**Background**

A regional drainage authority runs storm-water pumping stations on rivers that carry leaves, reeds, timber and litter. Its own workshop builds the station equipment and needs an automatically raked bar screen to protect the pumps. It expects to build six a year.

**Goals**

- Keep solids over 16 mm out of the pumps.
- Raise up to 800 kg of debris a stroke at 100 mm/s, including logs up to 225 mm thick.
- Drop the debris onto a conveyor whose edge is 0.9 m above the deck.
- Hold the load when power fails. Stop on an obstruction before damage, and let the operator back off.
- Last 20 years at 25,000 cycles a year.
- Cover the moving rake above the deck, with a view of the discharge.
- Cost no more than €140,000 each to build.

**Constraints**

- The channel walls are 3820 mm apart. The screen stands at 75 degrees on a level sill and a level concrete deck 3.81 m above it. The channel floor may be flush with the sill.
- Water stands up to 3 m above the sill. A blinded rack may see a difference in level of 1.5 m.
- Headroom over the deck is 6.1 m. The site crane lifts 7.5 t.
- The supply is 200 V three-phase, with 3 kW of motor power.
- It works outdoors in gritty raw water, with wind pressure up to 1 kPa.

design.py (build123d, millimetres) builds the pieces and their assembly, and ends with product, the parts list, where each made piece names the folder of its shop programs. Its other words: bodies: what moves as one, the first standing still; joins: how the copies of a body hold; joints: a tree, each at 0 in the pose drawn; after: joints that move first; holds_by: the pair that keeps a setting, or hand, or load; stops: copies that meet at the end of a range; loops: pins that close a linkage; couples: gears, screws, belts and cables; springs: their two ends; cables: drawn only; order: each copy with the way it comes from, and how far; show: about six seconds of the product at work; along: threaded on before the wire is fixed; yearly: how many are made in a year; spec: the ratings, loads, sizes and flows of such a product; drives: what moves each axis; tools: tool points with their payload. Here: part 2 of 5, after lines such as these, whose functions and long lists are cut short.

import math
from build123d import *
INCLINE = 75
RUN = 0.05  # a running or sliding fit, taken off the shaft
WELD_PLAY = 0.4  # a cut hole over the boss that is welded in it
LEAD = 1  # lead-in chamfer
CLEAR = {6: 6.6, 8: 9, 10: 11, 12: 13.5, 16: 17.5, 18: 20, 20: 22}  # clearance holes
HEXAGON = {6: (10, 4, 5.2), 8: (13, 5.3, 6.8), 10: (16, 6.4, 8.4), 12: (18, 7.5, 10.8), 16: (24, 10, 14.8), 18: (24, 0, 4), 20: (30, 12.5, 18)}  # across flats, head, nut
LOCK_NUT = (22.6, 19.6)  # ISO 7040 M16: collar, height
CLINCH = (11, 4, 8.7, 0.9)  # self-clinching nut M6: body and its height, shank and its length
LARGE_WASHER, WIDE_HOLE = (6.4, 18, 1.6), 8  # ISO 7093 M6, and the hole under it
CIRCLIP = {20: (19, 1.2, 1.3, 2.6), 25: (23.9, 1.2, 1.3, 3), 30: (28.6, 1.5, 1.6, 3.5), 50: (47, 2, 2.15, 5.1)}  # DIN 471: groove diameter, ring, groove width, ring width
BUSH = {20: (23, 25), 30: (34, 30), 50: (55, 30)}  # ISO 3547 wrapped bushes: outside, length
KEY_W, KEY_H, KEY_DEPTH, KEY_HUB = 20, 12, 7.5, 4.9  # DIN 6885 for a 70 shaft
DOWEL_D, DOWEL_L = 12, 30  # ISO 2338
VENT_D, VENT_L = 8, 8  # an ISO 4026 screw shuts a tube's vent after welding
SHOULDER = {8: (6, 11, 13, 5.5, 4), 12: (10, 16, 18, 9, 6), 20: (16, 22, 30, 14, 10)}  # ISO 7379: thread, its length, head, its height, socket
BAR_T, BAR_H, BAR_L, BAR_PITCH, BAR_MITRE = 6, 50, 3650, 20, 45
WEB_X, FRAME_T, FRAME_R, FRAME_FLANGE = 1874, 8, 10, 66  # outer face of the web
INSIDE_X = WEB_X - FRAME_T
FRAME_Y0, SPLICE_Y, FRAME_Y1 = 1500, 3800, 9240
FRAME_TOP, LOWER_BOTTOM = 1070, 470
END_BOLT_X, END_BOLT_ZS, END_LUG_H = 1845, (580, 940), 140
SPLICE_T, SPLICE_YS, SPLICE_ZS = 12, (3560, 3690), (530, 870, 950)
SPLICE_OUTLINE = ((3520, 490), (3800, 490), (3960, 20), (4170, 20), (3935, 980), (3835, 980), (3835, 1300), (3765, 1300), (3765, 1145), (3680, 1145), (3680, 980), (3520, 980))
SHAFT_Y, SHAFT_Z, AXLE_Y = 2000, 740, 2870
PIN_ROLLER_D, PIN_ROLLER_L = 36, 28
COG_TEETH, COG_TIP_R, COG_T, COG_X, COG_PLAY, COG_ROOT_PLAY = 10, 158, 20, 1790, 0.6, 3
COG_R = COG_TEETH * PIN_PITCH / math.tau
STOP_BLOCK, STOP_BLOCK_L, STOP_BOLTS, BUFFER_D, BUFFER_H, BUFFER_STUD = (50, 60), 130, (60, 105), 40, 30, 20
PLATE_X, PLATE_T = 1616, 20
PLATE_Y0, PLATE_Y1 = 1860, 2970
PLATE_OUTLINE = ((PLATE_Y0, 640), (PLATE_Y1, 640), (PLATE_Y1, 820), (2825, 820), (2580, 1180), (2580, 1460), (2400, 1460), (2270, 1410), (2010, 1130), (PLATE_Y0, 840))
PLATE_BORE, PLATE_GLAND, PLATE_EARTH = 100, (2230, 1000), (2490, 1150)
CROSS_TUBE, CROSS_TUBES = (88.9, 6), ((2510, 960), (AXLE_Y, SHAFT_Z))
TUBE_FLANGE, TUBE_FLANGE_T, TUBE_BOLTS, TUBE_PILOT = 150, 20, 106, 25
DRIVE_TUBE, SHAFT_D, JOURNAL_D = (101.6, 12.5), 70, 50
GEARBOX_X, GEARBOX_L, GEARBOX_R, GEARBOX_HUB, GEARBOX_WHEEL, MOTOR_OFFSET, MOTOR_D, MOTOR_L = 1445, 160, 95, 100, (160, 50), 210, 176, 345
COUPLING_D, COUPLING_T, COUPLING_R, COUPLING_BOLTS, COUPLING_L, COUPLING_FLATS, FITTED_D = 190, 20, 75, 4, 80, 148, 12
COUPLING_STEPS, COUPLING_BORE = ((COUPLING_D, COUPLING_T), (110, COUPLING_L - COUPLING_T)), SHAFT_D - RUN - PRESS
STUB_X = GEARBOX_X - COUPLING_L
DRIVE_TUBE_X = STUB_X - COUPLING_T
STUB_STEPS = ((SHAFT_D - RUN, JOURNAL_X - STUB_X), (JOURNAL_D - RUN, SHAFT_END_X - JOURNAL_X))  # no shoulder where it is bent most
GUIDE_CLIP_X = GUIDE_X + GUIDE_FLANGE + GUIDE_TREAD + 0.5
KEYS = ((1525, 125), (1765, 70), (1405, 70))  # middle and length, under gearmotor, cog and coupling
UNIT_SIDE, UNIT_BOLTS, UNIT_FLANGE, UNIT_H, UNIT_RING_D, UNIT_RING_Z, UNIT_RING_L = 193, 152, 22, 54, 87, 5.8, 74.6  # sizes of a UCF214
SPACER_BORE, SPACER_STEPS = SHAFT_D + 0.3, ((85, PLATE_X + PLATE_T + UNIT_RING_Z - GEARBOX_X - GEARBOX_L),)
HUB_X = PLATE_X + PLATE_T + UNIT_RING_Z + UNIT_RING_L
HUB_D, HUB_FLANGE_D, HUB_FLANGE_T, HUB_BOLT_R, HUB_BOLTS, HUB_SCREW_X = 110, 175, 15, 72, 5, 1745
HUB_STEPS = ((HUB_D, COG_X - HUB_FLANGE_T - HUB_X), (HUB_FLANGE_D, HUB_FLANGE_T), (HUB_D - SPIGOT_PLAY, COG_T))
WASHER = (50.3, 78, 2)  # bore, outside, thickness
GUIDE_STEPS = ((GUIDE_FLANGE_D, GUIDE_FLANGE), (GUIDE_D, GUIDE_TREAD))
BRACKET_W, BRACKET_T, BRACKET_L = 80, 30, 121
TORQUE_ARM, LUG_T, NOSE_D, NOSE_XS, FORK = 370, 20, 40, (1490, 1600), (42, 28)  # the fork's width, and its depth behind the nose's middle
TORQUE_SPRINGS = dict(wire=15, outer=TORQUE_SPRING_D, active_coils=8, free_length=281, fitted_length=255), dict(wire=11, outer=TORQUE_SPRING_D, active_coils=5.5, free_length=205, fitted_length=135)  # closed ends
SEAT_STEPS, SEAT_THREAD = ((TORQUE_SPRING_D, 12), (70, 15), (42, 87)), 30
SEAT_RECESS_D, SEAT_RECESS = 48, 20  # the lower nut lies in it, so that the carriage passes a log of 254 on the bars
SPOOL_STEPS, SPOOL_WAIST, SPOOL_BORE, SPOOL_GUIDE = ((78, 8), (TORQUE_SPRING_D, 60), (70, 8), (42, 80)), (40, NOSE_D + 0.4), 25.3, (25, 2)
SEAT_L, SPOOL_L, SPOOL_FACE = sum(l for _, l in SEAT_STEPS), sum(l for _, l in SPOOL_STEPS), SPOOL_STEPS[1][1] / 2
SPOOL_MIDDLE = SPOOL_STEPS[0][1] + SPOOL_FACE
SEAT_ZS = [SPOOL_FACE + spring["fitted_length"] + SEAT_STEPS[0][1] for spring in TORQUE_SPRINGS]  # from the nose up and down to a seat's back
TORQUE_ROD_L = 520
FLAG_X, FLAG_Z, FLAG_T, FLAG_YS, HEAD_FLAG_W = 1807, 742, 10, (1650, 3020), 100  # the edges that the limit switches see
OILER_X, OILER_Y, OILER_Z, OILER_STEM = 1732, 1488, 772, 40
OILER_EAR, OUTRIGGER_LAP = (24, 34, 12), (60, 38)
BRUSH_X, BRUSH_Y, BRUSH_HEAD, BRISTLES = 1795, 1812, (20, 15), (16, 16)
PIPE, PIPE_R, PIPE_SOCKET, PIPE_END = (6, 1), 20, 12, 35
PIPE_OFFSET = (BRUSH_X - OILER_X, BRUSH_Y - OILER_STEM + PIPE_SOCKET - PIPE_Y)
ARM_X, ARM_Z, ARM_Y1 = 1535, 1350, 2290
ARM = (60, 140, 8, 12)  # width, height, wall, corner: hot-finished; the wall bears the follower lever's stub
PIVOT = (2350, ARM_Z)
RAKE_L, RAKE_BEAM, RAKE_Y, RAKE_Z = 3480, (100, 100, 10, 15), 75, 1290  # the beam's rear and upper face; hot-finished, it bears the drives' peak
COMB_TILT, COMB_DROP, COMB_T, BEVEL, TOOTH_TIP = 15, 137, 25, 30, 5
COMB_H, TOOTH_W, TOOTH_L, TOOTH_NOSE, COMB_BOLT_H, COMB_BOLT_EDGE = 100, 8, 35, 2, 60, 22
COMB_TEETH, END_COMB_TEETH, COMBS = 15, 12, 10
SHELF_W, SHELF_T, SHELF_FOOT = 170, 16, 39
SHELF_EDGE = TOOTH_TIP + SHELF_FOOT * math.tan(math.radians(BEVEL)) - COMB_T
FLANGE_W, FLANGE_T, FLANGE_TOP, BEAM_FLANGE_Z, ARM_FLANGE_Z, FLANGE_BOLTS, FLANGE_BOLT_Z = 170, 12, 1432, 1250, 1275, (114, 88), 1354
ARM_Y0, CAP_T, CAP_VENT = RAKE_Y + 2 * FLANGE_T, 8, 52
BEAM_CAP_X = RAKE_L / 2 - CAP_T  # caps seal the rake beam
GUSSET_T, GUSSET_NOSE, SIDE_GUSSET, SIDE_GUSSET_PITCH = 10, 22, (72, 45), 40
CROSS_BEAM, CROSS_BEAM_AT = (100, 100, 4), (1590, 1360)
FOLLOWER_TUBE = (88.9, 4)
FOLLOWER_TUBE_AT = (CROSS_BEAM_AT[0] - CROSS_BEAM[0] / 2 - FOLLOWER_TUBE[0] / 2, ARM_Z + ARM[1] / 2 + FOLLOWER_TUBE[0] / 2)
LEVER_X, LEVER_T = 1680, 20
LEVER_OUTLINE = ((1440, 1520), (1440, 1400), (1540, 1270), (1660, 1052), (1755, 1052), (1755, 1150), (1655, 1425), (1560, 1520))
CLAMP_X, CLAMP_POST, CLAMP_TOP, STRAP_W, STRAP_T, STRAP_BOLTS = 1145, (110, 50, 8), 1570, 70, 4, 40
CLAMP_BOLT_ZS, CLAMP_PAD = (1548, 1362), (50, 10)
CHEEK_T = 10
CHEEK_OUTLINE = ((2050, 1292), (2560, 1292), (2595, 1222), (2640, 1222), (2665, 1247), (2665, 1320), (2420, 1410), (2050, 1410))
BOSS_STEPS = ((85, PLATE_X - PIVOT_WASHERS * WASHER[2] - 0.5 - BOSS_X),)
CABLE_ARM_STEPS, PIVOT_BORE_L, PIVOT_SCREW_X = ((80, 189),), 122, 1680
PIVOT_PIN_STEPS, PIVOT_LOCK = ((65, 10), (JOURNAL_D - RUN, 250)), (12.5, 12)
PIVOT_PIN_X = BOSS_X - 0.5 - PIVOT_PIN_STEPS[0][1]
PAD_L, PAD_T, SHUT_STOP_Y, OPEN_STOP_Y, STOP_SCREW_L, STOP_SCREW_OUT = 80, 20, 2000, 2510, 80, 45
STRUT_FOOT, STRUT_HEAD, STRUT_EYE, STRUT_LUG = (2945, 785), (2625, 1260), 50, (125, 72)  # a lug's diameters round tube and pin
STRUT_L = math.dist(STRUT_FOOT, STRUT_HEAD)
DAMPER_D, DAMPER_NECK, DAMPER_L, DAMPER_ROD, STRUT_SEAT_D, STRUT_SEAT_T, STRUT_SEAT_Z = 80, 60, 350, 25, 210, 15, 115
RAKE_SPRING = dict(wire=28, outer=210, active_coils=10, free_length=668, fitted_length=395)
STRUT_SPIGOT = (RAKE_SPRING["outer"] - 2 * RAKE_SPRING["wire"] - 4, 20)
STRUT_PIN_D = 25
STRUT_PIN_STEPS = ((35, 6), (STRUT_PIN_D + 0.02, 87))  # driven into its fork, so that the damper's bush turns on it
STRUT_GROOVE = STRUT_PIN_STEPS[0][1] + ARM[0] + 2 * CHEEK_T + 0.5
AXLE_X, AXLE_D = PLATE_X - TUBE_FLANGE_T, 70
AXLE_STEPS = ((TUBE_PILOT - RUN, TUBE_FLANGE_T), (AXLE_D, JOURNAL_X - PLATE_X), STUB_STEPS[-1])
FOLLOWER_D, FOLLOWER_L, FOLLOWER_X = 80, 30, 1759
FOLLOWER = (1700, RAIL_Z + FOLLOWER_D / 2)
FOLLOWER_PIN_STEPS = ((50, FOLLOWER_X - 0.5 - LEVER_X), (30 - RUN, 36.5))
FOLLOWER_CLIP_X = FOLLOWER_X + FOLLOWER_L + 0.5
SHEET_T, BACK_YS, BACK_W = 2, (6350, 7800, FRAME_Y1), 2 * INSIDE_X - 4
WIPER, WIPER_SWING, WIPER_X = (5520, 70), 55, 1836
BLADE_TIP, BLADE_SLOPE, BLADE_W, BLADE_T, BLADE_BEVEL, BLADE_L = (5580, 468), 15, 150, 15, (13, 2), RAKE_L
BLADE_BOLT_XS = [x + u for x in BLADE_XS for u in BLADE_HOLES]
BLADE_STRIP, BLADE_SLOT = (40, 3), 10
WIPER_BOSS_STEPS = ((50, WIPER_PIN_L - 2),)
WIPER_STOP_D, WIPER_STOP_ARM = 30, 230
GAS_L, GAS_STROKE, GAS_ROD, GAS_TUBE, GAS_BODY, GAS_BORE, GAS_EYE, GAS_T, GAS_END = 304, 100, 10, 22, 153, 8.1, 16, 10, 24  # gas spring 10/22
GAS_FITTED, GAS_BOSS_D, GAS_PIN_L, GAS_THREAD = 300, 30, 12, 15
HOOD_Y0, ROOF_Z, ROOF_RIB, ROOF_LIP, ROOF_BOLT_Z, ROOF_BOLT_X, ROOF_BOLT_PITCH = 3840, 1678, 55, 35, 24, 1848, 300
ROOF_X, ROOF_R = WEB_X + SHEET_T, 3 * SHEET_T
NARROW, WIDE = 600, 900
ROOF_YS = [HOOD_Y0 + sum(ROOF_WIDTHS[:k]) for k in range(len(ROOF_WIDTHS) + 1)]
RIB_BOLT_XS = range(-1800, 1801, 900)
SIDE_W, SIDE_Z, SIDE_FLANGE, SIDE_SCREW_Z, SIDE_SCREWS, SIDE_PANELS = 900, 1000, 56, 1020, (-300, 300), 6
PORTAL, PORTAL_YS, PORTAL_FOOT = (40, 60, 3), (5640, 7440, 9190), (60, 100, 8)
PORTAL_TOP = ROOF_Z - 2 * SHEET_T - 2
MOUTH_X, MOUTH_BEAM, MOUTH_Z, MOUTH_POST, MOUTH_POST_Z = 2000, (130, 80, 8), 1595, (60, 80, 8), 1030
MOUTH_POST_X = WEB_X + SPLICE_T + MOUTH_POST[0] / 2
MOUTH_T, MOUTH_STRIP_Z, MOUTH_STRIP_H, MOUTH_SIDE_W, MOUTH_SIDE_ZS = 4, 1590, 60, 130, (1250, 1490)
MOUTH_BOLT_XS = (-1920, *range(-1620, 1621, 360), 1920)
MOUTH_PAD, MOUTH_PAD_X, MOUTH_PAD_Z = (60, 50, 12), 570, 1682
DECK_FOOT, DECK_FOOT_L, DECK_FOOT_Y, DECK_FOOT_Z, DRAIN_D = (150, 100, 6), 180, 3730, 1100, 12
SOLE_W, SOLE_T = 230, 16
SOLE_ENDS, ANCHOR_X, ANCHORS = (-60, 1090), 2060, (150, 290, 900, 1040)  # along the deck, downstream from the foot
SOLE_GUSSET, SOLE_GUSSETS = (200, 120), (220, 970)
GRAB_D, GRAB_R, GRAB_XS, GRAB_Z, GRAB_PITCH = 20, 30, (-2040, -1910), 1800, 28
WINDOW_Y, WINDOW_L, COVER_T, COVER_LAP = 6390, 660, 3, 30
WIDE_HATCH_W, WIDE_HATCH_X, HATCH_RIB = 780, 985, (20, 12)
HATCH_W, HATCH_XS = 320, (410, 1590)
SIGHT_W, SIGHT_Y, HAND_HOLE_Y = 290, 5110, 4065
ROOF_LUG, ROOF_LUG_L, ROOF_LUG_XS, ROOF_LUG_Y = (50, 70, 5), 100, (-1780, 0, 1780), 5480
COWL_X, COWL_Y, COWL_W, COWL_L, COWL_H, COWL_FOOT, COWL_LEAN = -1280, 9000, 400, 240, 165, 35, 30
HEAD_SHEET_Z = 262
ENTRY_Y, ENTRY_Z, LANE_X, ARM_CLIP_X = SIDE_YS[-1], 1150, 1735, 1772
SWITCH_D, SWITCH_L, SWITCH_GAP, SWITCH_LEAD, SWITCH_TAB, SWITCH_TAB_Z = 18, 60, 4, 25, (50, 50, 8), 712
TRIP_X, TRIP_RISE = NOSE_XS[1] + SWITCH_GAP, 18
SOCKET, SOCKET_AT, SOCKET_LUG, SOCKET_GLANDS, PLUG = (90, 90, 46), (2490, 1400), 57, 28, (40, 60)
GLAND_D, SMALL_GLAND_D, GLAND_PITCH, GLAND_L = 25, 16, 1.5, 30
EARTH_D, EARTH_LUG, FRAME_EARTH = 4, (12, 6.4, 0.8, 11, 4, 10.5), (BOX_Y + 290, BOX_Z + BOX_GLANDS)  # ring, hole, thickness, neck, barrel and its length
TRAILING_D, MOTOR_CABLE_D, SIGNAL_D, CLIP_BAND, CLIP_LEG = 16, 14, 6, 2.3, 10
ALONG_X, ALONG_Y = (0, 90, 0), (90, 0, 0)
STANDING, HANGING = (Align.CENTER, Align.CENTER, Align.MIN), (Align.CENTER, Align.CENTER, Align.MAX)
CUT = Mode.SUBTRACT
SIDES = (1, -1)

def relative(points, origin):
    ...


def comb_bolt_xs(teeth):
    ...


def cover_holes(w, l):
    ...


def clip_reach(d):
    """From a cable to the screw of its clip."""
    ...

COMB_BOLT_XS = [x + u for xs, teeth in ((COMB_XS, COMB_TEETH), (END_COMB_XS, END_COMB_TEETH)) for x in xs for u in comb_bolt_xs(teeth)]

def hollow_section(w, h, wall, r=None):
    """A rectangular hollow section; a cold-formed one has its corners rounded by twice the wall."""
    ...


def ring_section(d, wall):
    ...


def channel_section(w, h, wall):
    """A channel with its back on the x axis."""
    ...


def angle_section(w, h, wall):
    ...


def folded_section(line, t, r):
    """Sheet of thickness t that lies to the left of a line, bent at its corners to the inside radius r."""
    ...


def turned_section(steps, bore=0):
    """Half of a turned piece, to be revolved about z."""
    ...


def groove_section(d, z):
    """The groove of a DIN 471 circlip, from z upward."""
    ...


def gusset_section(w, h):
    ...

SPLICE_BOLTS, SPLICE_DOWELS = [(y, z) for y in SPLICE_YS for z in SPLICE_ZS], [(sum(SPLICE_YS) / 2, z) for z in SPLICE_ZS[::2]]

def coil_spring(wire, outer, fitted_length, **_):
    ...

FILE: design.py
def make_blade_strip():
    """Spreads the bolts' force over the plastic blade."""
    with BuildPart() as strip:
        with BuildSketch():
            Rectangle(BLADE_L, BLADE_STRIP[0])
            with Locations(*[(x, 0) for x in BLADE_BOLT_XS]):
                SlotOverall(BLADE_SLOT, CLEAR[6], mode=CUT)
        extrude(amount=BLADE_STRIP[1])
    return strip.part


def make_wiper_boss():
    with BuildPart() as boss:
        revolve(turned_section(WIPER_BOSS_STEPS, BUSH[20][0]), Axis.Z)
    return boss.part


def make_wiper_stop():
    with BuildPart() as stop:
        Cylinder(WIPER_STOP_D / 2, INSIDE_X - WIPER_X - 1, align=STANDING)
    return stop.part


def make_gas_spring_anchor():
    with BuildPart() as anchor:
        Cylinder(GAS_BOSS_D / 2, INSIDE_X - WIPER_X, align=HANGING)
        Cylinder(SHOULDER[8][0] / 2, GAS_THREAD, align=HANGING, mode=CUT)
    return anchor.part


# Hood


def make_splice_plate():
    """Welded to the upper frame, it leads the head's weight and the wind into the deck sole. The lower frame is bolted and dowelled to it."""
    with BuildPart() as plate:
        with BuildSketch() as flat:
            Polygon(*relative(SPLICE_OUTLINE, (SPLICE_Y, 0)), align=None)
            fillet(flat.vertices(), 10)
            for d, places in ((CLEAR[16], SPLICE_BOLTS), (DOWEL_D, SPLICE_DOWELS)):
                with Locations(*relative(places, (SPLICE_Y, 0))):
                    Circle(d / 2, mode=CUT)
        extrude(amount=SPLICE_T)
    return plate.part


def make_mouth_post():
    with BuildPart() as post:
        extrude(hollow_section(*MOUTH_POST), MOUTH_Z - MOUTH_POST_Z)
        with Locations(*[(0, -MOUTH_POST[1] / 2, z - MOUTH_POST_Z) for z in MOUTH_SIDE_ZS]):
            Cylinder(8 / 2, 3 * MOUTH_POST[2], rotation=ALONG_Y, mode=CUT)
    return post.part


def make_mouth_beam():
    h, w, wall = MOUTH_BEAM
    with BuildPart() as beam:
        extrude(Plane.YZ * hollow_section(w, h, wall), MOUTH_X, both=True)
        with Locations(*[(x, -w / 2, MOUTH_STRIP_Z + MOUTH_STRIP_H / 2 - MOUTH_Z - h / 2) for x in MOUTH_BOLT_XS]):
            Cylinder(8 / 2, 3 * wall, rotation=ALONG_Y, mode=CUT)
        with Locations(*[(x, w / 2, ROOF_Z + ROOF_BOLT_Z - MOUTH_Z - h / 2) for x in RIB_BOLT_XS]):
            Cylinder(8 / 2, 3 * wall, rotation=ALONG_Y, mode=CUT)
    return beam.part


def make_mouth_pad():
    with BuildPart() as pad:
        Box(*MOUTH_PAD, align=STANDING)
    return pad.part


def make_deck_foot():
    """Cut to stand on the level sole, with a drain just above it."""
    with BuildPart() as foot:
        extrude(Plane.XY.offset(DECK_FOOT_L) * hollow_section(*DECK_FOOT), -2 * DECK_FOOT_L)
        split(bisect_by=Plane.XY.rotated((90 - INCLINE, 0, 0)))
        with Locations((0, 0, DRAIN_D)):
            Cylinder(DRAIN_D / 2, 2 * DECK_FOOT[0], rotation=ALONG_X, mode=CUT)
    return foot.part


def make_deck_sole():
    """Lies level along the channel's edge, on four M20 anchors."""
    with BuildPart() as sole:
        with BuildSketch():
            with Locations((0, SOLE_ENDS[0])):
                RectangleRounded(SOLE_W, SOLE_ENDS[1] - SOLE_ENDS[0], 5, align=Align.MIN)
            with Locations(*[(ANCHOR_X - WEB_X - SPLICE_T, u) for u in ANCHORS]):
                Circle(CLEAR[20] / 2, mode=CUT)
        extrude(amount=SOLE_T / 2, both=True)
    return sole.part


def make_sole_gusset():
    with BuildPart() as gusset:
        extrude(gusset_section(*SOLE_GUSSET), SPLICE_T / 2, both=True)
    return gusset.part


def make_grab_rail():
    z0, span = DECK_FOOT_Z + DECK_FOOT[1] / 2, GRAB_XS[1] - GRAB_XS[0]
    with BuildPart() as rail:
        with BuildLine(Plane.XZ) as path:
            FilletPolyline((0, 0), (0, GRAB_Z - z0), (span, GRAB_Z - z0), (span, MOUTH_Z + MOUTH_BEAM[0] - z0), radius=GRAB_R)
        with BuildSketch():
            Circle(GRAB_D / 2)
        sweep(path=path.line)
    return rail.part


def make_mouth_strip():
    with BuildPart() as strip:
        with BuildSketch():
            Rectangle(2 * MOUTH_X, MOUTH_STRIP_H)
            with Locations(*[(x, 0) for x in MOUTH_BOLT_XS]):
                Circle(CLEAR[8] / 2, mode=CUT)
        extrude(amount=MOUTH_T)
    return strip.part


def make_mouth_side_strip():
    with BuildPart() as strip:
        with BuildSketch():
            Rectangle(MOUTH_SIDE_W, MOUTH_STRIP_Z - DECK_FOOT_Z - DECK_FOOT[1] / 2 - 2, align=Align.MAX)
            with Locations(*[(MOUTH_POST_X - MOUTH_X, z - MOUTH_STRIP_Z) for z in MOUTH_SIDE_ZS]):
                Circle(CLEAR[8] / 2, mode=CUT)
        extrude(amount=MOUTH_T)
    return strip.part


def make_portal_post():
    with BuildPart() as post:
        extrude(hollow_section(*PORTAL), PORTAL_TOP - FRAME_TOP - PORTAL_FOOT[2])
    return post.part


def make_portal_foot():
    with BuildPart() as foot:
        Box(*PORTAL_FOOT, align=(Align.MAX, Align.CENTER, Align.MIN))
    return foot.part


def make_portal_beam():
    with BuildPart() as beam:
        extrude(hollow_section(*PORTAL), 2 * (WEB_X - PORTAL[0]))
    return beam.part


def make_side_panel():
    with BuildPart() as panel:
        extrude(Plane.XZ * folded_section(((0, SIDE_Z), (0, ROOF_Z), (-SIDE_FLANGE, ROOF_Z)), SHEET_T, SHEET_T), SIDE_W / 2, both=True)
        with Locations(*[(0, u, SIDE_SCREW_Z) for u in SIDE_SCREWS]):
            Cylinder(CLEAR[8] / 2, 3 * SHEET_T, rotation=ALONG_X, mode=CUT)
        with Locations((ROOF_BOLT_X - ROOF_X, 0, ROOF_Z)), GridLocations(0, ROOF_BOLT_PITCH, 1, SIDE_W // ROOF_BOLT_PITCH):
            Cylinder(CLINCH[2] / 2, 3 * SHEET_T, mode=CUT)
    return panel.part


def make_cable_entry_panel():
    with BuildPart() as panel:
        add(make_side_panel())
        with Locations((0, 0, ENTRY_Z)):
            Cylinder((GLAND_D + 0.4) / 2, 3 * SHEET_T, rotation=ALONG_X, mode=CUT)  # M25 gland
    return panel.part


def roof_panel(width, y=0, openings=()):
    """A tray whose lipped edges, bolted to its neighbours', are the hood's ribs. Openings: x, y, width and length of what covers them."""
    with BuildPart() as panel:
        line = ((ROOF_LIP, ROOF_RIB), (0, ROOF_RIB), (0, 0), (width, 0), (width, ROOF_RIB), (width - ROOF_LIP, ROOF_RIB))
        extrude(Plane.YZ * folded_section(line, SHEET_T, ROOF_R), ROOF_X, both=True)
        with Locations(*[(x, u, ROOF_BOLT_Z) for x in RIB_BOLT_XS for u in (0, width)]):
            Cylinder(CLEAR[8] / 2, 3 * SHEET_T, rotation=ALONG_Y, mode=CUT)
        with BuildSketch():
            with Locations((0, width / 2)), GridLocations(2 * ROOF_BOLT_X, ROOF_BOLT_PITCH, 2, width // ROOF_BOLT_PITCH):
                Circle(WIDE_HOLE / 2)
            for cx, cy, w, l in openings:
                with Locations((cx, cy - y)):
                    RectangleRounded(w - 2 * COVER_LAP, l - 2 * COVER_LAP, 10)
                    with Locations(*cover_holes(w, l)):
                        Circle(CLINCH[2] / 2)
        extrude(amount=SHEET_T, mode=CUT)
    return panel.part


WINDOWS = [(s * x, WINDOW_Y, w, WINDOW_L) for x, w in ((WIDE_HATCH_X, WIDE_HATCH_W), *((x, HATCH_W) for x in HATCH_XS)) for s in SIDES]
SIGHT, HAND_HOLE = (0, SIGHT_Y, SIGHT_W, SIGHT_W), (0, HAND_HOLE_Y, SIGHT_W, SIGHT_W)
COWL = (COWL_X, COWL_Y, COWL_W, COWL_L + 2 * COWL_FOOT)


def make_mouth_roof_panel():
    return roof_panel(NARROW, ROOF_YS[0], [HAND_HOLE])


def make_narrow_roof_panel():
    return roof_panel(NARROW)


def make_wide_roof_panel():
    return roof_panel(WIDE)


def make_sight_roof_panel():
    return roof_panel(WIDE, ROOF_YS[1], [SIGHT])


def make_window_roof_panel():
    return roof_panel(WIDE, ROOF_YS[3], WINDOWS)


def make_vent_roof_panel():
    return roof_panel(WIDE, ROOF_YS[6], [COWL])


def cover_section(w, l):
    with BuildSketch() as cover:
        RectangleRounded(w, l, 5)
        with Locations(*cover_holes(w, l)):
            Circle(WIDE_HOLE / 2, mode=CUT)
    return cover.sketch


def make_wide_hatch():
    """Closed, so that no arm reaches the rake."""
    with BuildPart() as hatch:
        extrude(cover_section(WIDE_HATCH_W, WINDOW_L), COVER_T)
    return hatch.part


def make_hatch_rib():
    with BuildPart() as rib:
        Box(HATCH_RIB[0], WINDOW_L - 3 * COVER_LAP, HATCH_RIB[1], align=STANDING)
    return rib.part


def make_hatch():
    with BuildPart() as hatch:
        extrude(cover_section(HATCH_W, WINDOW_L), COVER_T)
    return hatch.part


def make_hand_hole_cover():
    with BuildPart() as cover:
        extrude(cover_section(SIGHT_W, SIGHT_W), COVER_T)
    return cover.part


def make_window_pane():
    with BuildPart() as pane:
        extrude(cover_section(HATCH_W, WINDOW_L), COVER_T)
    return pane.part


def make_sight_pane():
    with BuildPart() as pane:
        extrude(cover_section(SIGHT_W, SIGHT_W), COVER_T)
    return pane.part


def make_vent_cowl():
    half, top = COWL_L / 2, COWL_H - SHEET_T
    with BuildPart() as cowl:
        line = ((-half - COWL_FOOT, 0), (-half, 0), (COWL_LEAN - half, top), (half - COWL_LEAN, top), (half, 0), (half + COWL_FOOT, 0))
        extrude(Plane.YZ * folded_section(line, SHEET_T, SHEET_T), COWL_W / 2, both=True)
        with Locations(*cover_holes(*COWL[2:])):
            Cylinder(WIDE_HOLE / 2, 3 * SHEET_T, mode=CUT)
    return cowl.part


def make_roof_lug():
    with BuildPart() as lug:
        extrude(angle_section(*ROOF_LUG), ROOF_LUG_L / 2, both=True)
        with Locations((0, 0.6 * ROOF_LUG[1], 0)):
            Cylinder(CLEAR[20] / 2, 3 * ROOF_LUG[2], rotation=ALONG_X, mode=CUT)
    return lug.part


def make_head_sheet():
    with BuildPart() as sheet:
        with BuildSketch():
            with Locations((0, HEAD_SHEET_Z)):
                Rectangle(2 * ROOF_X, ROOF_Z + ROOF_RIB - HEAD_SHEET_Z, align=(Align.CENTER, Align.MIN))
            with Locations(*[(x, ROOF_Z + ROOF_BOLT_Z) for x in RIB_BOLT_XS]):
                Circle(CLEAR[8] / 2, mode=CUT)
            with Locations(*[(s * END_BOLT_X, z) for s in SIDES for z in END_BOLT_ZS]):
                Circle(CLEAR[12] / 2, mode=CUT)
        extrude(amount=SHEET_T)
    return sheet.part


# Carriage


def make_carriage_plate():
    shaft = (SHAFT_Y, SHAFT_Z)
    with BuildPart() as plate:
        with BuildSketch() as flat:
            Polygon(*relative(PLATE_OUTLINE, shaft), align=None)
            fillet(flat.vertices(), 20)
            for d, at in ((PLATE_BORE, shaft), (AXLE_D + WELD_PLAY, (AXLE_Y, SHAFT_Z)), (CABLE_ARM_STEPS[0][0] + WELD_PLAY, PIVOT), (GLAND_D, PLATE_GLAND), (SWITCH_D, (SHAFT_Y + TORQUE_ARM, SHAFT_Z + TRIP_RISE))):
                with Locations(*relative([at], shaft)):
                    Circle(d / 2, mode=CUT)
            for d, at, pitch in ((16, shaft, UNIT_BOLTS), *((CLEAR[16], at, TUBE_BOLTS) for at in CROSS_TUBES)):
                with Locations(*relative([at], shaft)), GridLocations(pitch, pitch, 2, 2):
                    Circle(d / 2, mode=CUT)
            with Locations(*relative([PLATE_EARTH, *((SOCKET_AT[0] + k * SOCKET_LUG, SOCKET_AT[1]) for k in SIDES)], shaft)):
                Circle(6 / 2, mode=CUT)
        extrude(amount=PLATE_T)
    return plate.part


def make_carriage_bracket():
    """Takes a stop screw or a torque rod."""
    with BuildPart() as bracket:
        with Locations((PLATE_X - ARM_X, 0)):
            Box(BRACKET_L, BRACKET_W, BRACKET_T, align=(Align.MAX, Align.CENTER, Align.MIN))
        Cylinder(20 / 2, 3 * BRACKET_T, mode=CUT)
    return bracket.part


def make_outrigger():
    """Carries lubricator and brush; its step is the flag of the limit switch at the foot."""
    outside, lap_y, half = PLATE_X + PLATE_T, PLATE_Y0 + OUTRIGGER_LAP[1], OILER_EAR[0] / 2
    outline = (
        (PLATE_X, PLATE_Y0), (OILER_X - half, OILER_Y), (OILER_X + half, OILER_Y), (OILER_X + half, FLAG_YS[0]), (FLAG_X, FLAG_YS[0]),
        (FLAG_X, BRUSH_Y), (outside + OUTRIGGER_LAP[0], lap_y), (outside, lap_y), (outside, PLATE_Y0),
    )
    with BuildPart() as outrigger:
        with BuildSketch():
            Polygon(*relative(outline, outline[0]), align=None)
        extrude(amount=FLAG_T / 2, both=True)
    return outrigger.part


def make_oiler_ear():
    with BuildPart() as ear:
        Box(*OILER_EAR, align=(Align.CENTER, Align.MIN, Align.MIN))
        with Locations((0, OILER_Z - FLAG_Z - FLAG_T)):
            Cylinder(12 / 2, 3 * OILER_EAR[2], mode=CUT)
    return ear.part


def make_grease_pipe():
    """Leads from the lubricator to the brush, which stands in the cog's teeth."""
    aside, length = PIPE_OFFSET
    with BuildPart() as pipe:
        with BuildLine(Plane.XZ) as path:
            FilletPolyline((0, 0), (0, length - PIPE_END - aside), (aside, length - PIPE_END), (aside, length), radius=PIPE_R)
        sweep(ring_section(*PIPE), path=path.line)
    return pipe.part


def make_head_flag():
    with BuildPart() as flag:
        Box(FLAG_X - PLATE_X - PLATE_T, HEAD_FLAG_W, FLAG_T, align=(Align.MAX, Align.MAX, Align.CENTER))
    return flag.part


def make_roller_axle():
    """Centres and plugs a carriage tube inside the plate, and carries the upper guide roller outside."""
    with BuildPart() as axle:
        revolve(turned_section(AXLE_STEPS), Axis.Z)
        revolve(groove_section(JOURNAL_D, GUIDE_CLIP_X - AXLE_X), Axis.Z, mode=CUT)
    return axle.part


def make_cable_arm():
    """Holds the pivot pin; the two are bored in line after welding. The trailing cable is wound round it, which takes the reel's pull."""
    r = CABLE_ARM_STEPS[0][0] / 2
    with BuildPart() as arm:
        revolve(turned_section(CABLE_ARM_STEPS), Axis.Z)
        Cylinder(JOURNAL_D / 2, PIVOT_BORE_L, align=STANDING, mode=CUT)
        Cone(JOURNAL_D / 2 + LEAD, JOURNAL_D / 2, LEAD, align=STANDING, mode=CUT)
        for d, x in ((12, PIVOT_SCREW_X), (6, ARM_CLIP_X + clip_reach(TRAILING_D))):
            with Locations((r, 0, x - PLATE_X)):
                Cylinder(d / 2, r, rotation=ALONG_X, mode=CUT)
    return arm.part


def make_pivot_pin():
    with BuildPart() as pin:
        revolve(turned_section(PIVOT_PIN_STEPS), Axis.Z)
        with Locations((PIVOT_PIN_STEPS[1][0] / 2, 0, PIVOT_SCREW_X - PIVOT_PIN_X)):  # takes the tip of the lock bolt
            Cylinder(PIVOT_LOCK[0] / 2, 2 * PIVOT_LOCK[1], rotation=ALONG_X, mode=CUT)
    return pin.part


def make_thrust_washer():
    bore, outside, t = WASHER
    with BuildPart() as washer:
        extrude(ring_section(outside, (outside - bore) / 2), t)
    return washer.part


def make_carriage_tube():
    with BuildPart() as tube:
        extrude(ring_section(*CROSS_TUBE), 2 * (PLATE_X - TUBE_FLANGE_T))
    return tube.part


def make_tube_flange():
    with BuildPart() as flange:
        with BuildSketch():
            RectangleRounded(TUBE_FLANGE, TUBE_FLANGE, 20)
            Circle(TUBE_PILOT / 2, mode=CUT)  # the vent too; the flange is bedded in sealant
            with GridLocations(TUBE_BOLTS, TUBE_BOLTS, 2, 2):
                Circle(16 / 2, mode=CUT)
        extrude(amount=TUBE_FLANGE_T)
    return flange.part


def make_strut_lug():
    """Two of these on the carriage tube are the fork of a strut's foot."""
    reach = math.dist(STRUT_FOOT, CROSS_TUBES[1])
    with BuildPart() as lug:
        with BuildSketch():
            Circle(STRUT_LUG[0] / 2)
            with Locations((reach / 2, 0)):
                SlotCenterToCenter(reach, STRUT_LUG[1])
            Circle((CROSS_TUBE[0] + WELD_PLAY) / 2, mode=CUT)
            with Locations((reach, 0)):
                Circle(STRUT_PIN_D / 2, mode=CUT)
        extrude(amount=CHEEK_T)
    return lug.part


def make_strut_pin():
    with BuildPart() as pin:
        revolve(turned_section(STRUT_PIN_STEPS), Axis.Z)
        revolve(groove_section(STRUT_PIN_D, STRUT_GROOVE), Axis.Z, mode=CUT)
    return pin.part


def make_drive_tube():
    with BuildPart() as tube:
        extrude(ring_section(*DRIVE_TUBE), 2 * DRIVE_TUBE_X)
    return tube.part


def coupling_holes(d):
    """Bolt holes, and two for fitted bolts, square to the keyway, that keep the cogs in step."""
    with BuildSketch() as holes:
        with PolarLocations(COUPLING_R, COUPLING_BOLTS, 45):
            Circle(d / 2)
        with PolarLocations(COUPLING_R, 2, 90):
            Circle(FITTED_D / 2)
    return holes.sketch


def make_drive_flange():
    """The two are welded lying on their flats, and then faced, drilled and reamed in line."""
    with BuildPart() as flange:
        with BuildSketch():
            Circle(COUPLING_D / 2)
            Rectangle(COUPLING_FLATS, 2 * COUPLING_D, mode=Mode.INTERSECT)
            Circle(VENT_D / 2, mode=CUT)
        extrude(amount=COUPLING_T)
        extrude(coupling_holes(CLEAR[16]), COUPLING_T, mode=CUT)
    return flange.part


def make_coupling_hub():
    with BuildPart() as hub:
        revolve(turned_section(COUPLING_STEPS, COUPLING_BORE), Axis.Z)
        Box(SHAFT_D / 2 + KEY_HUB, KEY_W, COUPLING_L, align=(Align.MIN, Align.CENTER, Align.MIN), mode=CUT)
        extrude(coupling_holes(16), COUPLING_T, mode=CUT)
    return hub.part


def make_stub_shaft():
    with BuildPart() as stub:
        revolve(turned_section(STUB_STEPS), Axis.Z)
        revolve(groove_section(JOURNAL_D, GUIDE_CLIP_X - STUB_X), Axis.Z, mode=CUT)
        with BuildSketch(Plane.YZ.offset(SHAFT_D / 2 - KEY_DEPTH)):
            for x, length in KEYS:
                with Locations((0, x - STUB_X)):
                    SlotOverall(length, KEY_W, rotation=90)
        extrude(amount=KEY_H, mode=CUT)
    return stub.part


def make_shaft_spacer():
    with BuildPart() as spacer:
        revolve(turned_section(SPACER_STEPS, SPACER_BORE), Axis.Z)
    return spacer.part


def make_cog_hub():
    with BuildPart() as hub:
        revolve(turned_section(HUB_STEPS, SHAFT_D), Axis.Z)
        Box(SHAFT_D / 2 + KEY_HUB, KEY_W, 2 * HUB_FLANGE_D, align=(Align.MIN, Align.CENTER, Align.CENTER), mode=CUT)
        with Locations((0, 0, HUB_STEPS[0][1])), PolarLocations(HUB_BOLT_R, HUB_BOLTS):
            Cylinder(CLEAR[12] / 2, HUB_FLANGE_T, align=STANDING, mode=CUT)
        with Locations((-HUB_D / 2, 0, HUB_SCREW_X - HUB_X)):
            Cylinder(8 / 2, HUB_D / 2, rotation=ALONG_X, mode=CUT)
    return hub.part

def make_cog_rim():
    """Involute teeth on the pitch circle, for a pin rack; a tooth stands on the x axis."""
    def flank(unwound, side):
        angle = math.pi / COG_TEETH - (PIN_ROLLER_D / 2 + COG_PLAY) / COG_R - unwound + math.atan(unwound)
        return Vector(COG_R * math.hypot(1, unwound), 0).rotate(Axis.Z, side * math.degrees(angle))

    tip, step = math.sqrt((COG_TIP_R / COG_R) ** 2 - 1), 360 / COG_TEETH
    rise = [tip * k for k in (0, 0.3, 0.5, 0.77, 1)]
    root = Vector(COG_R - PIN_ROLLER_D / 2 - COG_ROOT_PLAY, 0).rotate(Axis.Z, step / 2)
    tooth = [*(flank(u, -1) for u in rise), Vector(COG_TIP_R, 0), *(flank(u, 1) for u in rise[::-1]), root]
    points = [p.rotate(Axis.Z, k * step) for k in range(COG_TEETH) for p in tooth] + tooth[:1]
    with BuildPart() as rim:
        with BuildSketch():
            with BuildLine():
                for k in range(0, len(points) - 1, 2):
                    ThreePointArc(*points[k : k + 3])
            make_face()
            Circle(HUB_D / 2, mode=CUT)
            with PolarLocations(HUB_BOLT_R, HUB_BOLTS):
                Circle(12 / 2, mode=CUT)
        extrude(amount=COG_T)
    return rim.part


def make_guide_roller():
    with BuildPart() as roller:
        revolve(turned_section(GUIDE_STEPS, BUSH[JOURNAL_D][0]), Axis.Z)
    return roller.part


def make_spring_seat():
    """Screwed on the torque rod; it centres a spring, and its sleeve clamps the spool's guide and stops the spool."""
    with BuildPart() as seat:
        revolve(turned_section(SEAT_STEPS), Axis.Z)
        Cylinder(SEAT_RECESS_D / 2, SEAT_RECESS, align=STANDING, mode=CUT)
        chamfer(seat.edges(Select.LAST).group_by(Axis.Z)[0], LEAD)
        Cylinder(20 / 2, SEAT_RECESS + SEAT_THREAD, align=STANDING, mode=CUT)
        with Locations((0, 0, SEAT_RECESS + SEAT_THREAD)):
            Cylinder(CLEAR[20] / 2, SEAT_L, align=STANDING, mode=CUT)
    return seat.part


def make_torque_spool():
    """Slides between the two torque springs; the gearmotor's fork lies in its waist."""
    d, length = SPOOL_WAIST
    with BuildPart() as spool:
        revolve(turned_section(SPOOL_STEPS, SPOOL_BORE), Axis.Z)
        extrude(Plane.XY.offset(SPOOL_MIDDLE) * ring_section(3 * d, d), length / 2, both=True, mode=CUT)
    return spool.part


def make_spool_guide():
    with BuildPart() as guide:
        extrude(ring_section(*SPOOL_GUIDE), sum(SEAT_ZS) - 2 * SEAT_L)
    return guide.part


def make_upper_torque_spring():
    return coil_spring(**TORQUE_SPRINGS[0])


def make_lower_torque_spring():
    return coil_spring(**TORQUE_SPRINGS[1])


def make_rake_spring():
    return coil_spring(**RAKE_SPRING)


# Rake


def make_rake_arm():
    with BuildPart() as arm:
        extrude(hollow_section(*ARM), ARM_Y1 - ARM_Y0)
    return arm.part


def tube_cap(section, vent=0):
    """Seal-welded on the end of a hollow section."""
    w, h, wall = section[:3]
    with BuildPart() as cap:
        with BuildSketch():
            RectangleRounded(w - wall, h - wall, 1.5 * wall)
            with Locations((0, vent)):
                Circle(VENT_D / 2, mode=CUT)
        extrude(amount=CAP_T)
    return cap.part


def make_arm_cap():
    return tube_cap(ARM, CAP_VENT)


def make_arm_cheek():
    with BuildPart() as cheek:
        with BuildSketch() as flat:
            Polygon(*relative(CHEEK_OUTLINE, PIVOT), align=None)
            fillet(flat.vertices(), 20)
            Circle((BOSS_STEPS[0][0] + WELD_PLAY) / 2, mode=CUT)
            with Locations(*relative([STRUT_HEAD], PIVOT)):
                Circle(STRUT_PIN_D / 2, mode=CUT)
        extrude(amount=CHEEK_T)
    return cheek.part


def make_arm_boss():
    """The two are bored in line after welding."""
    with BuildPart() as boss:
        revolve(turned_section(BOSS_STEPS, BUSH[JOURNAL_D][0]), Axis.Z)
    return boss.part


def make_stop_pad():
    with BuildPart() as pad:
        Box(ARM[0], PAD_L, PAD_T, align=STANDING)
    return pad.part


def rake_flange(bottom):
    with BuildPart() as flange:
        with BuildSketch():
            with Locations((0, FLANGE_TOP - FLANGE_BOLT_Z)):
                RectangleRounded(FLANGE_W, FLANGE_TOP - bottom, 5, align=(Align.CENTER, Align.MAX))
            with GridLocations(*FLANGE_BOLTS, 2, 2):
                Circle(CLEAR[16] / 2, mode=CUT)
        extrude(amount=FLANGE_T)
    return flange.part


def make_arm_flange():
    return rake_flange(ARM_FLANGE_Z)


def make_beam_flange():
    return rake_flange(BEAM_FLANGE_Z)


def make_beam_gusset():
    """Runs from the flange over the beam and down its front; its origin is the beam's upper front corner."""
    w, h = RAKE_BEAM[:2]
    top = FLANGE_TOP - RAKE_Z - 6
    with BuildPart() as gusset:
        with BuildSketch():
            Polygon((0, 0), (w, 0), (w, top), (w - GUSSET_NOSE, top), (-GUSSET_NOSE, GUSSET_NOSE), (-GUSSET_NOSE, GUSSET_NOSE - h), (-GUSSET_T, -h), (0, -h), align=None)
        extrude(amount=GUSSET_T)
    return gusset.part


def make_side_gusset():
    with BuildPart() as gusset:
        extrude(gusset_section(*SIDE_GUSSET), GUSSET_T / 2, both=True)
    return gusset.part


def make_rake_beam():
    with BuildPart() as beam:
        extrude(hollow_section(*RAKE_BEAM), 2 * BEAM_CAP_X)
    return beam.part


def make_beam_cap():
    return tube_cap(RAKE_BEAM)


def bevel_section(depth):
    """What the bevel takes off the loaded face, at z = 0."""
    with BuildSketch(Plane.YZ) as section:
        Polygon((0, 0), (depth / math.tan(math.radians(BEVEL)), 0), (0, depth), align=None)
    return section.sketch


def make_rake_shelf():
    """Its edge carries on the bevel of the teeth."""
    with BuildPart() as shelf:
        with BuildSketch():
            Rectangle(RAKE_L, SHELF_W, align=(Align.CENTER, Align.MIN))
            with Locations(*[(x, COMB_BOLT_H - SHELF_FOOT) for x in COMB_BOLT_XS]):
                Circle(10 / 2, mode=CUT)
        extrude(amount=SHELF_T)
        extrude(bevel_section(SHELF_T - SHELF_EDGE), RAKE_L, both=True, mode=CUT)
    return shelf.part


def comb_plate(teeth):
    with BuildPart() as comb:
        with BuildSketch() as flat:
            with Locations((0, TOOTH_L)):
                Rectangle(teeth * BAR_PITCH - 1, COMB_H - TOOTH_L, align=(Align.CENTER, Align.MIN))
            with GridLocations(BAR_PITCH, 0, teeth, 1):
                Rectangle(TOOTH_W, TOOTH_L, align=(Align.CENTER, Align.MIN))
            chamfer(flat.vertices().group_by(Axis.Y)[0], TOOTH_NOSE)  # the teeth find the gaps
            with Locations(*[(x, COMB_BOLT_H) for x in comb_bolt_xs(teeth)]):
                Circle(CLEAR[10] / 2, mode=CUT)
        extrude(amount=COMB_T)
        extrude(bevel_section(COMB_T - TOOTH_TIP), teeth * BAR_PITCH, both=True, mode=CUT)
    return comb.part


def make_comb_plate():
    return comb_plate(COMB_TEETH)


def make_end_comb_plate():
    return comb_plate(END_COMB_TEETH)


def make_arm_cross_beam():
    with BuildPart() as beam:
        extrude(Plane.YZ * hollow_section(*CROSS_BEAM), ARM_X - ARM[0] / 2, both=True)
    return beam.part


def make_cross_beam_stub():
    with BuildPart() as stub:
        extrude(hollow_section(*CROSS_BEAM), LEVER_X - ARM_X - ARM[0] / 2)
    return stub.part


def make_follower_tube():
    with BuildPart() as tube:
        extrude(ring_section(*FOLLOWER_TUBE), 2 * LEVER_X)
    return tube.part


def make_follower_lever():
    with BuildPart() as lever:
        with BuildSketch() as flat:
            Polygon(*relative(LEVER_OUTLINE, FOLLOWER), align=None)
            fillet(flat.vertices(), 30)
            Circle((FOLLOWER_PIN_STEPS[0][0] + WELD_PLAY) / 2, mode=CUT)
            with Locations(*relative([FOLLOWER_TUBE_AT, CROSS_BEAM_AT], FOLLOWER)):
                Circle(VENT_D / 2, mode=CUT)
        extrude(amount=LEVER_T)
    return lever.part


def make_follower_pin():
    with BuildPart() as pin:
        revolve(turned_section(FOLLOWER_PIN_STEPS), Axis.Z)
        revolve(groove_section(30, FOLLOWER_CLIP_X - LEVER_X), Axis.Z, mode=CUT)
    return pin.part


def make_follower_roller():
    with BuildPart() as roller:
        revolve(turned_section(((FOLLOWER_D, FOLLOWER_L),), BUSH[30][0]), Axis.Z)
    return roller.part


CLAMP_Z = CROSS_BEAM_AT[1] + CROSS_BEAM[1] / 2


def make_clamp_post():
    with BuildPart() as post:
        extrude(channel_section(*CLAMP_POST), CLAMP_TOP - CLAMP_Z)
        with Locations(*[(k * STRAP_BOLTS / 2, 0, CLAMP_BOLT_ZS[0] - CLAMP_Z) for k in SIDES]):
            Cylinder(8 / 2, 3 * CLAMP_POST[2], rotation=ALONG_Y, mode=CUT)
    return post.part


def make_clamp_pad():
    with BuildPart() as pad:
        Box(STRAP_W, *CLAMP_PAD, align=STANDING)
        with GridLocations(STRAP_BOLTS, 0, 2, 1):
            Cylinder(8 / 2, 3 * CLAMP_PAD[1], mode=CUT)
    return pad.part


def make_clamp_strap():
    """Steadies the follower tube against its post; its origin is on the post's face, at the tube's height."""
    d, foot = FOLLOWER_TUBE[0], [z - FOLLOWER_TUBE_AT[1] for z in CLAMP_BOLT_ZS]
    with BuildPart() as strap:
        line = ((-CLAMP_PAD[1], foot[1] - 20), (-CLAMP_PAD[1], foot[1] + 24), (-d, -0.4 * d), (-d, 0.4 * d), (0, foot[0] - 24), (0, foot[0] + 20))
        extrude(Plane.YZ * folded_section(line, STRAP_T, STRAP_T), STRAP_W / 2, both=True)
        with Locations(*[(k * STRAP_BOLTS / 2, 0, z) for k in SIDES for z in foot]):
            Cylinder(CLEAR[8] / 2, 3 * (STRAP_T + CLAMP_PAD[1]), rotation=ALONG_Y, mode=CUT)
    return strap.part


# Bought parts


def make_hex_bolt(d, length):
    flats, head, _ = HEXAGON[d]
    with BuildPart() as bolt:
        with BuildSketch():
            RegularPolygon(flats / 2, 6, major_radius=False)
        extrude(amount=head)
        Cylinder(d / 2, length, align=HANGING)
    return bolt.part


def make_hex_nut(d):
    flats, _, height = HEXAGON[d]
    with BuildPart() as nut:
        with BuildSketch():
            RegularPolygon(flats / 2, 6, major_radius=False)
            Circle(d / 2, mode=CUT)
        extrude(amount=height)
    return nut.part


def make_lock_nut():
    with BuildPart() as nut:
        add(make_hex_nut(16))
        extrude(ring_section(LOCK_NUT[0], (LOCK_NUT[0] - 16) / 2), LOCK_NUT[1])
    return nut.part


def make_clinch_nut():
    body, height, shank, length = CLINCH
    with BuildPart() as nut:
        Cylinder(body / 2, height, align=STANDING)
        Cylinder(shank / 2, length, align=HANGING)
        Cylinder(6 / 2, 3 * height, mode=CUT)
    return nut.part


def make_large_washer():
    bore, outside, t = LARGE_WASHER
    with BuildPart() as washer:
        extrude(ring_section(outside, (outside - bore) / 2), t)
    return washer.part


def make_earth_lug():
    """The wire leaves along x."""
    ring, hole, t, neck, barrel, length = EARTH_LUG
    with BuildPart() as lug:
        with BuildSketch():
            Circle(ring / 2)
            Rectangle(neck + t, 0.85 * barrel, align=(Align.MIN, Align.CENTER))
            Circle(hole / 2, mode=CUT)
        extrude(amount=t)
        extrude(Plane.YZ.offset(neck) * Pos(0, barrel / 2) * ring_section(barrel, t), length)
    return lug.part


def make_set_screw(d, length):
    with BuildPart() as screw:
        Cylinder(d / 2, length, align=HANGING)
        with BuildSketch():
            RegularPolygon(d / 4, 6, major_radius=False)
        extrude(amount=-d / 2, mode=CUT)
    return screw.part


def make_shoulder_screw(d, length):
    """The shoulder stands on z = 0, the thread hangs below."""
    thread, thread_l, head, head_h, socket = SHOULDER[d]
    with BuildPart() as screw:
        Cylinder(thread / 2, thread_l, align=HANGING)
        Cylinder((d - RUN) / 2, length, align=STANDING)
        with Locations((0, 0, length)):
            Cylinder(head / 2, head_h, align=STANDING)
        with BuildSketch(Plane.XY.offset(length + head_h)):
            RegularPolygon(socket / 2, 6, major_radius=False)
        extrude(amount=-0.6 * head_h, mode=CUT)
    return screw.part


def make_dowel():
    with BuildPart() as dowel:
        revolve(turned_section([(DOWEL_D, DOWEL_L)]), Axis.Z)
    return dowel.part


def make_torque_rod():
    with BuildPart() as rod:
        Cylinder(20 / 2, TORQUE_ROD_L, align=HANGING)
    return rod.part


def make_circlip(d):
    groove, t, _, width = CIRCLIP[d]
    with BuildPart() as clip:
        with BuildSketch():
            with Locations((0, 0.2 * width)):
                Circle(groove / 2 + 0.8 * width)
            with Locations((0, -groove / 2 - width / 2)):
                RectangleRounded(3.4 * width, 1.6 * width, 0.3 * width)
            Circle(groove / 2, mode=CUT)
            Rectangle(1.2 * width, groove, align=(Align.CENTER, Align.MAX), mode=CUT)
        extrude(amount=t)
    return clip.part


def make_bush(d):
    with BuildPart() as bush:
        extrude(ring_section(BUSH[d][0], (BUSH[d][0] - d) / 2), BUSH[d][1])
    return bush.part


def make_key(length):
    with BuildPart() as key:
        with BuildSketch():
            SlotOverall(length, KEY_W)
        extrude(amount=KEY_H)
    return key.part


def make_buffer():
    with BuildPart() as buffer:
        Cylinder(BUFFER_D / 2, BUFFER_H, align=STANDING)
        fillet(buffer.edges().group_by(Axis.Z)[-1], 5)
        Cylinder(8 / 2, BUFFER_STUD, align=HANGING)
    return buffer.part


def make_bearing_housing():
    with BuildPart() as housing:
        with BuildSketch():
            RectangleRounded(UNIT_SIDE, UNIT_SIDE, (UNIT_SIDE - UNIT_BOLTS) / 2)
            with GridLocations(UNIT_BOLTS, UNIT_BOLTS, 2, 2):
                Circle(19 / 2, mode=CUT)
        extrude(amount=UNIT_FLANGE)
        with Locations((0, 0, UNIT_FLANGE)):
            Cone(78, 72, UNIT_H - UNIT_FLANGE, align=STANDING)
        with Locations((77, 0, 38)):
            Cylinder(3.5, 20, rotation=ALONG_X)  # grease nipple
        Cylinder(UNIT_RING_D / 2 + RUN, UNIT_H, align=STANDING, mode=CUT)
        with Locations((0, 0, 0), (0, 0, UNIT_H + 9)):
            Cylinder(58, 28, mode=CUT)  # down to the insert
    return housing.part


def make_bearing_ring():
    with BuildPart() as ring:
        extrude(Plane.XY.offset(UNIT_RING_Z) * ring_section(UNIT_RING_D, (UNIT_RING_D - SHAFT_D) / 2), UNIT_RING_L)
    return ring.part


MOTOR_GLAND = (MOTOR_OFFSET + 108, -195)  # from the shaft toward the head, and from the gearbox along the shaft


def make_gearmotor():
    """Parallel-shaft helical gearbox with a forked torque arm, finned motor, terminal box and sealed brake cover."""
    with BuildPart() as case:
        with BuildSketch(Plane.XY.offset(7)):
            with Locations((MOTOR_OFFSET / 2, 0)):
                RectangleRounded(MOTOR_OFFSET + 2 * GEARBOX_R, 2 * GEARBOX_R, 60)
        extrude(amount=GEARBOX_L - 14)
        fillet(case.edges().filter_by(Plane.XY), 8)
        with BuildSketch(Plane.XY.offset(NOSE_XS[0] - GEARBOX_X)):
            with Locations((TORQUE_ARM, 0)):
                Circle(NOSE_D / 2)
                Rectangle(TORQUE_ARM - MOTOR_OFFSET, LUG_T, align=(Align.MAX, Align.CENTER))
        extrude(amount=NOSE_XS[1] - NOSE_XS[0])
        with Locations((TORQUE_ARM, 0, ARM_X - GEARBOX_X)):
            Box(2 * FORK[1], 2 * NOSE_D, FORK[0], mode=CUT)
        with Locations((MOTOR_OFFSET, 0, 7)):
            Cylinder(MOTOR_D / 2, 32, align=HANGING)
            Cylinder(MOTOR_D / 2 - 12, MOTOR_L, align=HANGING)
        with BuildSketch(Plane.XY.offset(-35)):
            with Locations((MOTOR_OFFSET, 0)), PolarLocations(MOTOR_D / 2 - 8, 18):
                Rectangle(16, 4)
        extrude(amount=-180)
        with Locations((MOTOR_OFFSET, 0, -MOTOR_L)):
            Cylinder(MOTOR_D / 2, 125, align=STANDING)
        fillet(case.edges().group_by(Axis.Z)[0], 12)
        with Locations((MOTOR_GLAND[0] - 10, 0, MOTOR_GLAND[1] + 25)):
            Box(76, 100, 120, align=STANDING)
        with Locations((MOTOR_GLAND[0], 0, MOTOR_GLAND[1])):
            Cylinder(14, 25, align=STANDING)
        Cylinder(GEARBOX_HUB / 2 + RUN, GEARBOX_L, align=STANDING, mode=CUT)
        with Locations((0, 0, GEARBOX_L / 2)):
            Cylinder(GEARBOX_WHEEL[0] / 2 + 2, GEARBOX_WHEEL[1] + 2 * RUN, mode=CUT)
    return case.part


def make_gearmotor_output():
    """The hollow shaft, with the last wheel of the gearbox."""
    with BuildPart() as output:
        Cylinder(GEARBOX_HUB / 2, GEARBOX_L, align=STANDING)
        with Locations((0, 0, GEARBOX_L / 2)):
            Cylinder(GEARBOX_WHEEL[0] / 2, GEARBOX_WHEEL[1])
        with BuildSketch():
            Circle(SHAFT_D / 2)
            Rectangle(SHAFT_D / 2 + KEY_HUB, KEY_W, align=(Align.MIN, Align.CENTER))
        extrude(amount=GEARBOX_L, mode=CUT)
    return output.part


def make_damper_tube():
    with BuildPart() as tube:
        Cylinder(STRUT_EYE / 2, ARM[0] - 1, rotation=ALONG_X)
        Cylinder(18, DAMPER_NECK, align=STANDING)
        with Locations((0, 0, DAMPER_NECK)):
            Cylinder(DAMPER_D / 2, DAMPER_L - DAMPER_NECK, align=STANDING)
        with Locations((0, 0, DAMPER_NECK + 15)):
            Cylinder(DAMPER_ROD / 2 + RUN, DAMPER_L, align=STANDING, mode=CUT)
        Cylinder(STRUT_PIN_D / 2 + RUN, 2 * ARM[0], rotation=ALONG_X, mode=CUT)
    return tube.part


def make_damper_rod():
    with BuildPart() as rod:
        Cylinder(DAMPER_ROD / 2, DAMPER_L + 90, align=HANGING)
        Cylinder(STRUT_EYE / 2, ARM[0] - 1, rotation=ALONG_X)
        with Locations((0, 0, STRUT_SEAT_Z + RAKE_SPRING["fitted_length"] - STRUT_L)):
            Cylinder(STRUT_SEAT_D / 2, STRUT_SEAT_T, align=STANDING)
            Cylinder(STRUT_SPIGOT[0] / 2, STRUT_SPIGOT[1], align=HANGING)  # centres the spring
        Cylinder(STRUT_PIN_D / 2 + RUN, 2 * ARM[0], rotation=ALONG_X, mode=CUT)
    return rod.part


def make_preload_ring():
    with BuildPart() as ring:
        Cylinder(STRUT_SEAT_D / 2, STRUT_SEAT_T, align=HANGING)
        Cylinder(STRUT_SPIGOT[0] / 2, STRUT_SPIGOT[1], align=STANDING)
        Cylinder(DAMPER_D / 2, 60, mode=CUT)
        with Locations((0, 0, -STRUT_SEAT_T / 2)), PolarLocations(STRUT_SEAT_D / 2, 6):
            Cylinder(8 / 2, 2 * 10, rotation=ALONG_X, mode=CUT)  # for a pin spanner
    return ring.part


def gas_spring_eye(x, way):
    with BuildPart() as eye:  # a flat eye at x, its neck pointing along way
        Cylinder(GAS_EYE / 2, GAS_T)
        with Locations((way * (GAS_END - 3) / 2, 0, 0)):
            Box(GAS_END - 3, 0.8 * GAS_EYE, GAS_T)
        with Locations(Location((way * (GAS_END - 1.5), 0, 0), ALONG_X)):
            Cylinder(0.45 * GAS_EYE, 3)
        Cylinder(GAS_BORE / 2, GAS_T, mode=CUT)
    return eye.part.moved(Location((x, 0, 0)))


def make_gas_spring_tube():
    with BuildPart() as tube:
        with Locations(Location((GAS_END, 0, 0), ALONG_X)):
            Cylinder(GAS_TUBE / 2, GAS_BODY, align=STANDING)
        fillet(tube.faces().sort_by(Axis.X)[0].edges(), 0.2 * GAS_TUBE)
        fillet(tube.faces().sort_by(Axis.X)[-1].edges(), 0.1 * GAS_TUBE)
        with Locations(Location((GAS_END + GAS_BODY - 0.6 * GAS_TUBE, 0, 0), ALONG_X)):
            Torus(GAS_TUBE / 2 + 0.6, 1.2, mode=CUT)  # rolled in to hold the rod's guide
        with Locations(Location((GAS_END + GAS_BODY, 0, 0), ALONG_X)):
            Cylinder(GAS_ROD / 2 + 0.1, GAS_BODY - 6, align=HANGING, mode=CUT)
        add(gas_spring_eye(0, 1))
    return tube.part


def make_gas_spring_rod():
    with BuildPart() as rod:
        with Locations(Location((GAS_L - GAS_END, 0, 0), ALONG_X)):
            Cylinder(GAS_ROD / 2, GAS_L - 2 * GAS_END - 8 - GAS_STROKE, align=HANGING)
        add(gas_spring_eye(GAS_L, -1))
    return rod.part


def make_lubricator():
    with BuildPart() as lubricator:
        Cylinder(20, 50, align=STANDING)
        fillet(lubricator.edges().group_by(Axis.Z)[-1], 8)
        Cylinder(12 / 2, OILER_STEM, align=HANGING)
        with Locations((0, 0, -OILER_STEM)):
            Cylinder(PIPE[0] / 2, PIPE_SOCKET, align=STANDING, mode=CUT)
    return lubricator.part


def make_grease_brush():
    with BuildPart() as brush:
        Cylinder(BRUSH_HEAD[0] / 2, BRUSH_HEAD[1], align=STANDING)
        with Locations((0, 0, BRUSH_HEAD[1])):
            Cylinder(BRISTLES[0] / 2, BRISTLES[1], align=STANDING)
        Cylinder(12 / 2, OILER_STEM, align=HANGING)
        Cylinder(PIPE[0] / 2 - PIPE[1], 2 * OILER_STEM, mode=CUT)
        with Locations((0, 0, -OILER_STEM)):
            Cylinder(PIPE[0] / 2, PIPE_SOCKET, align=STANDING, mode=CUT)
    return brush.part
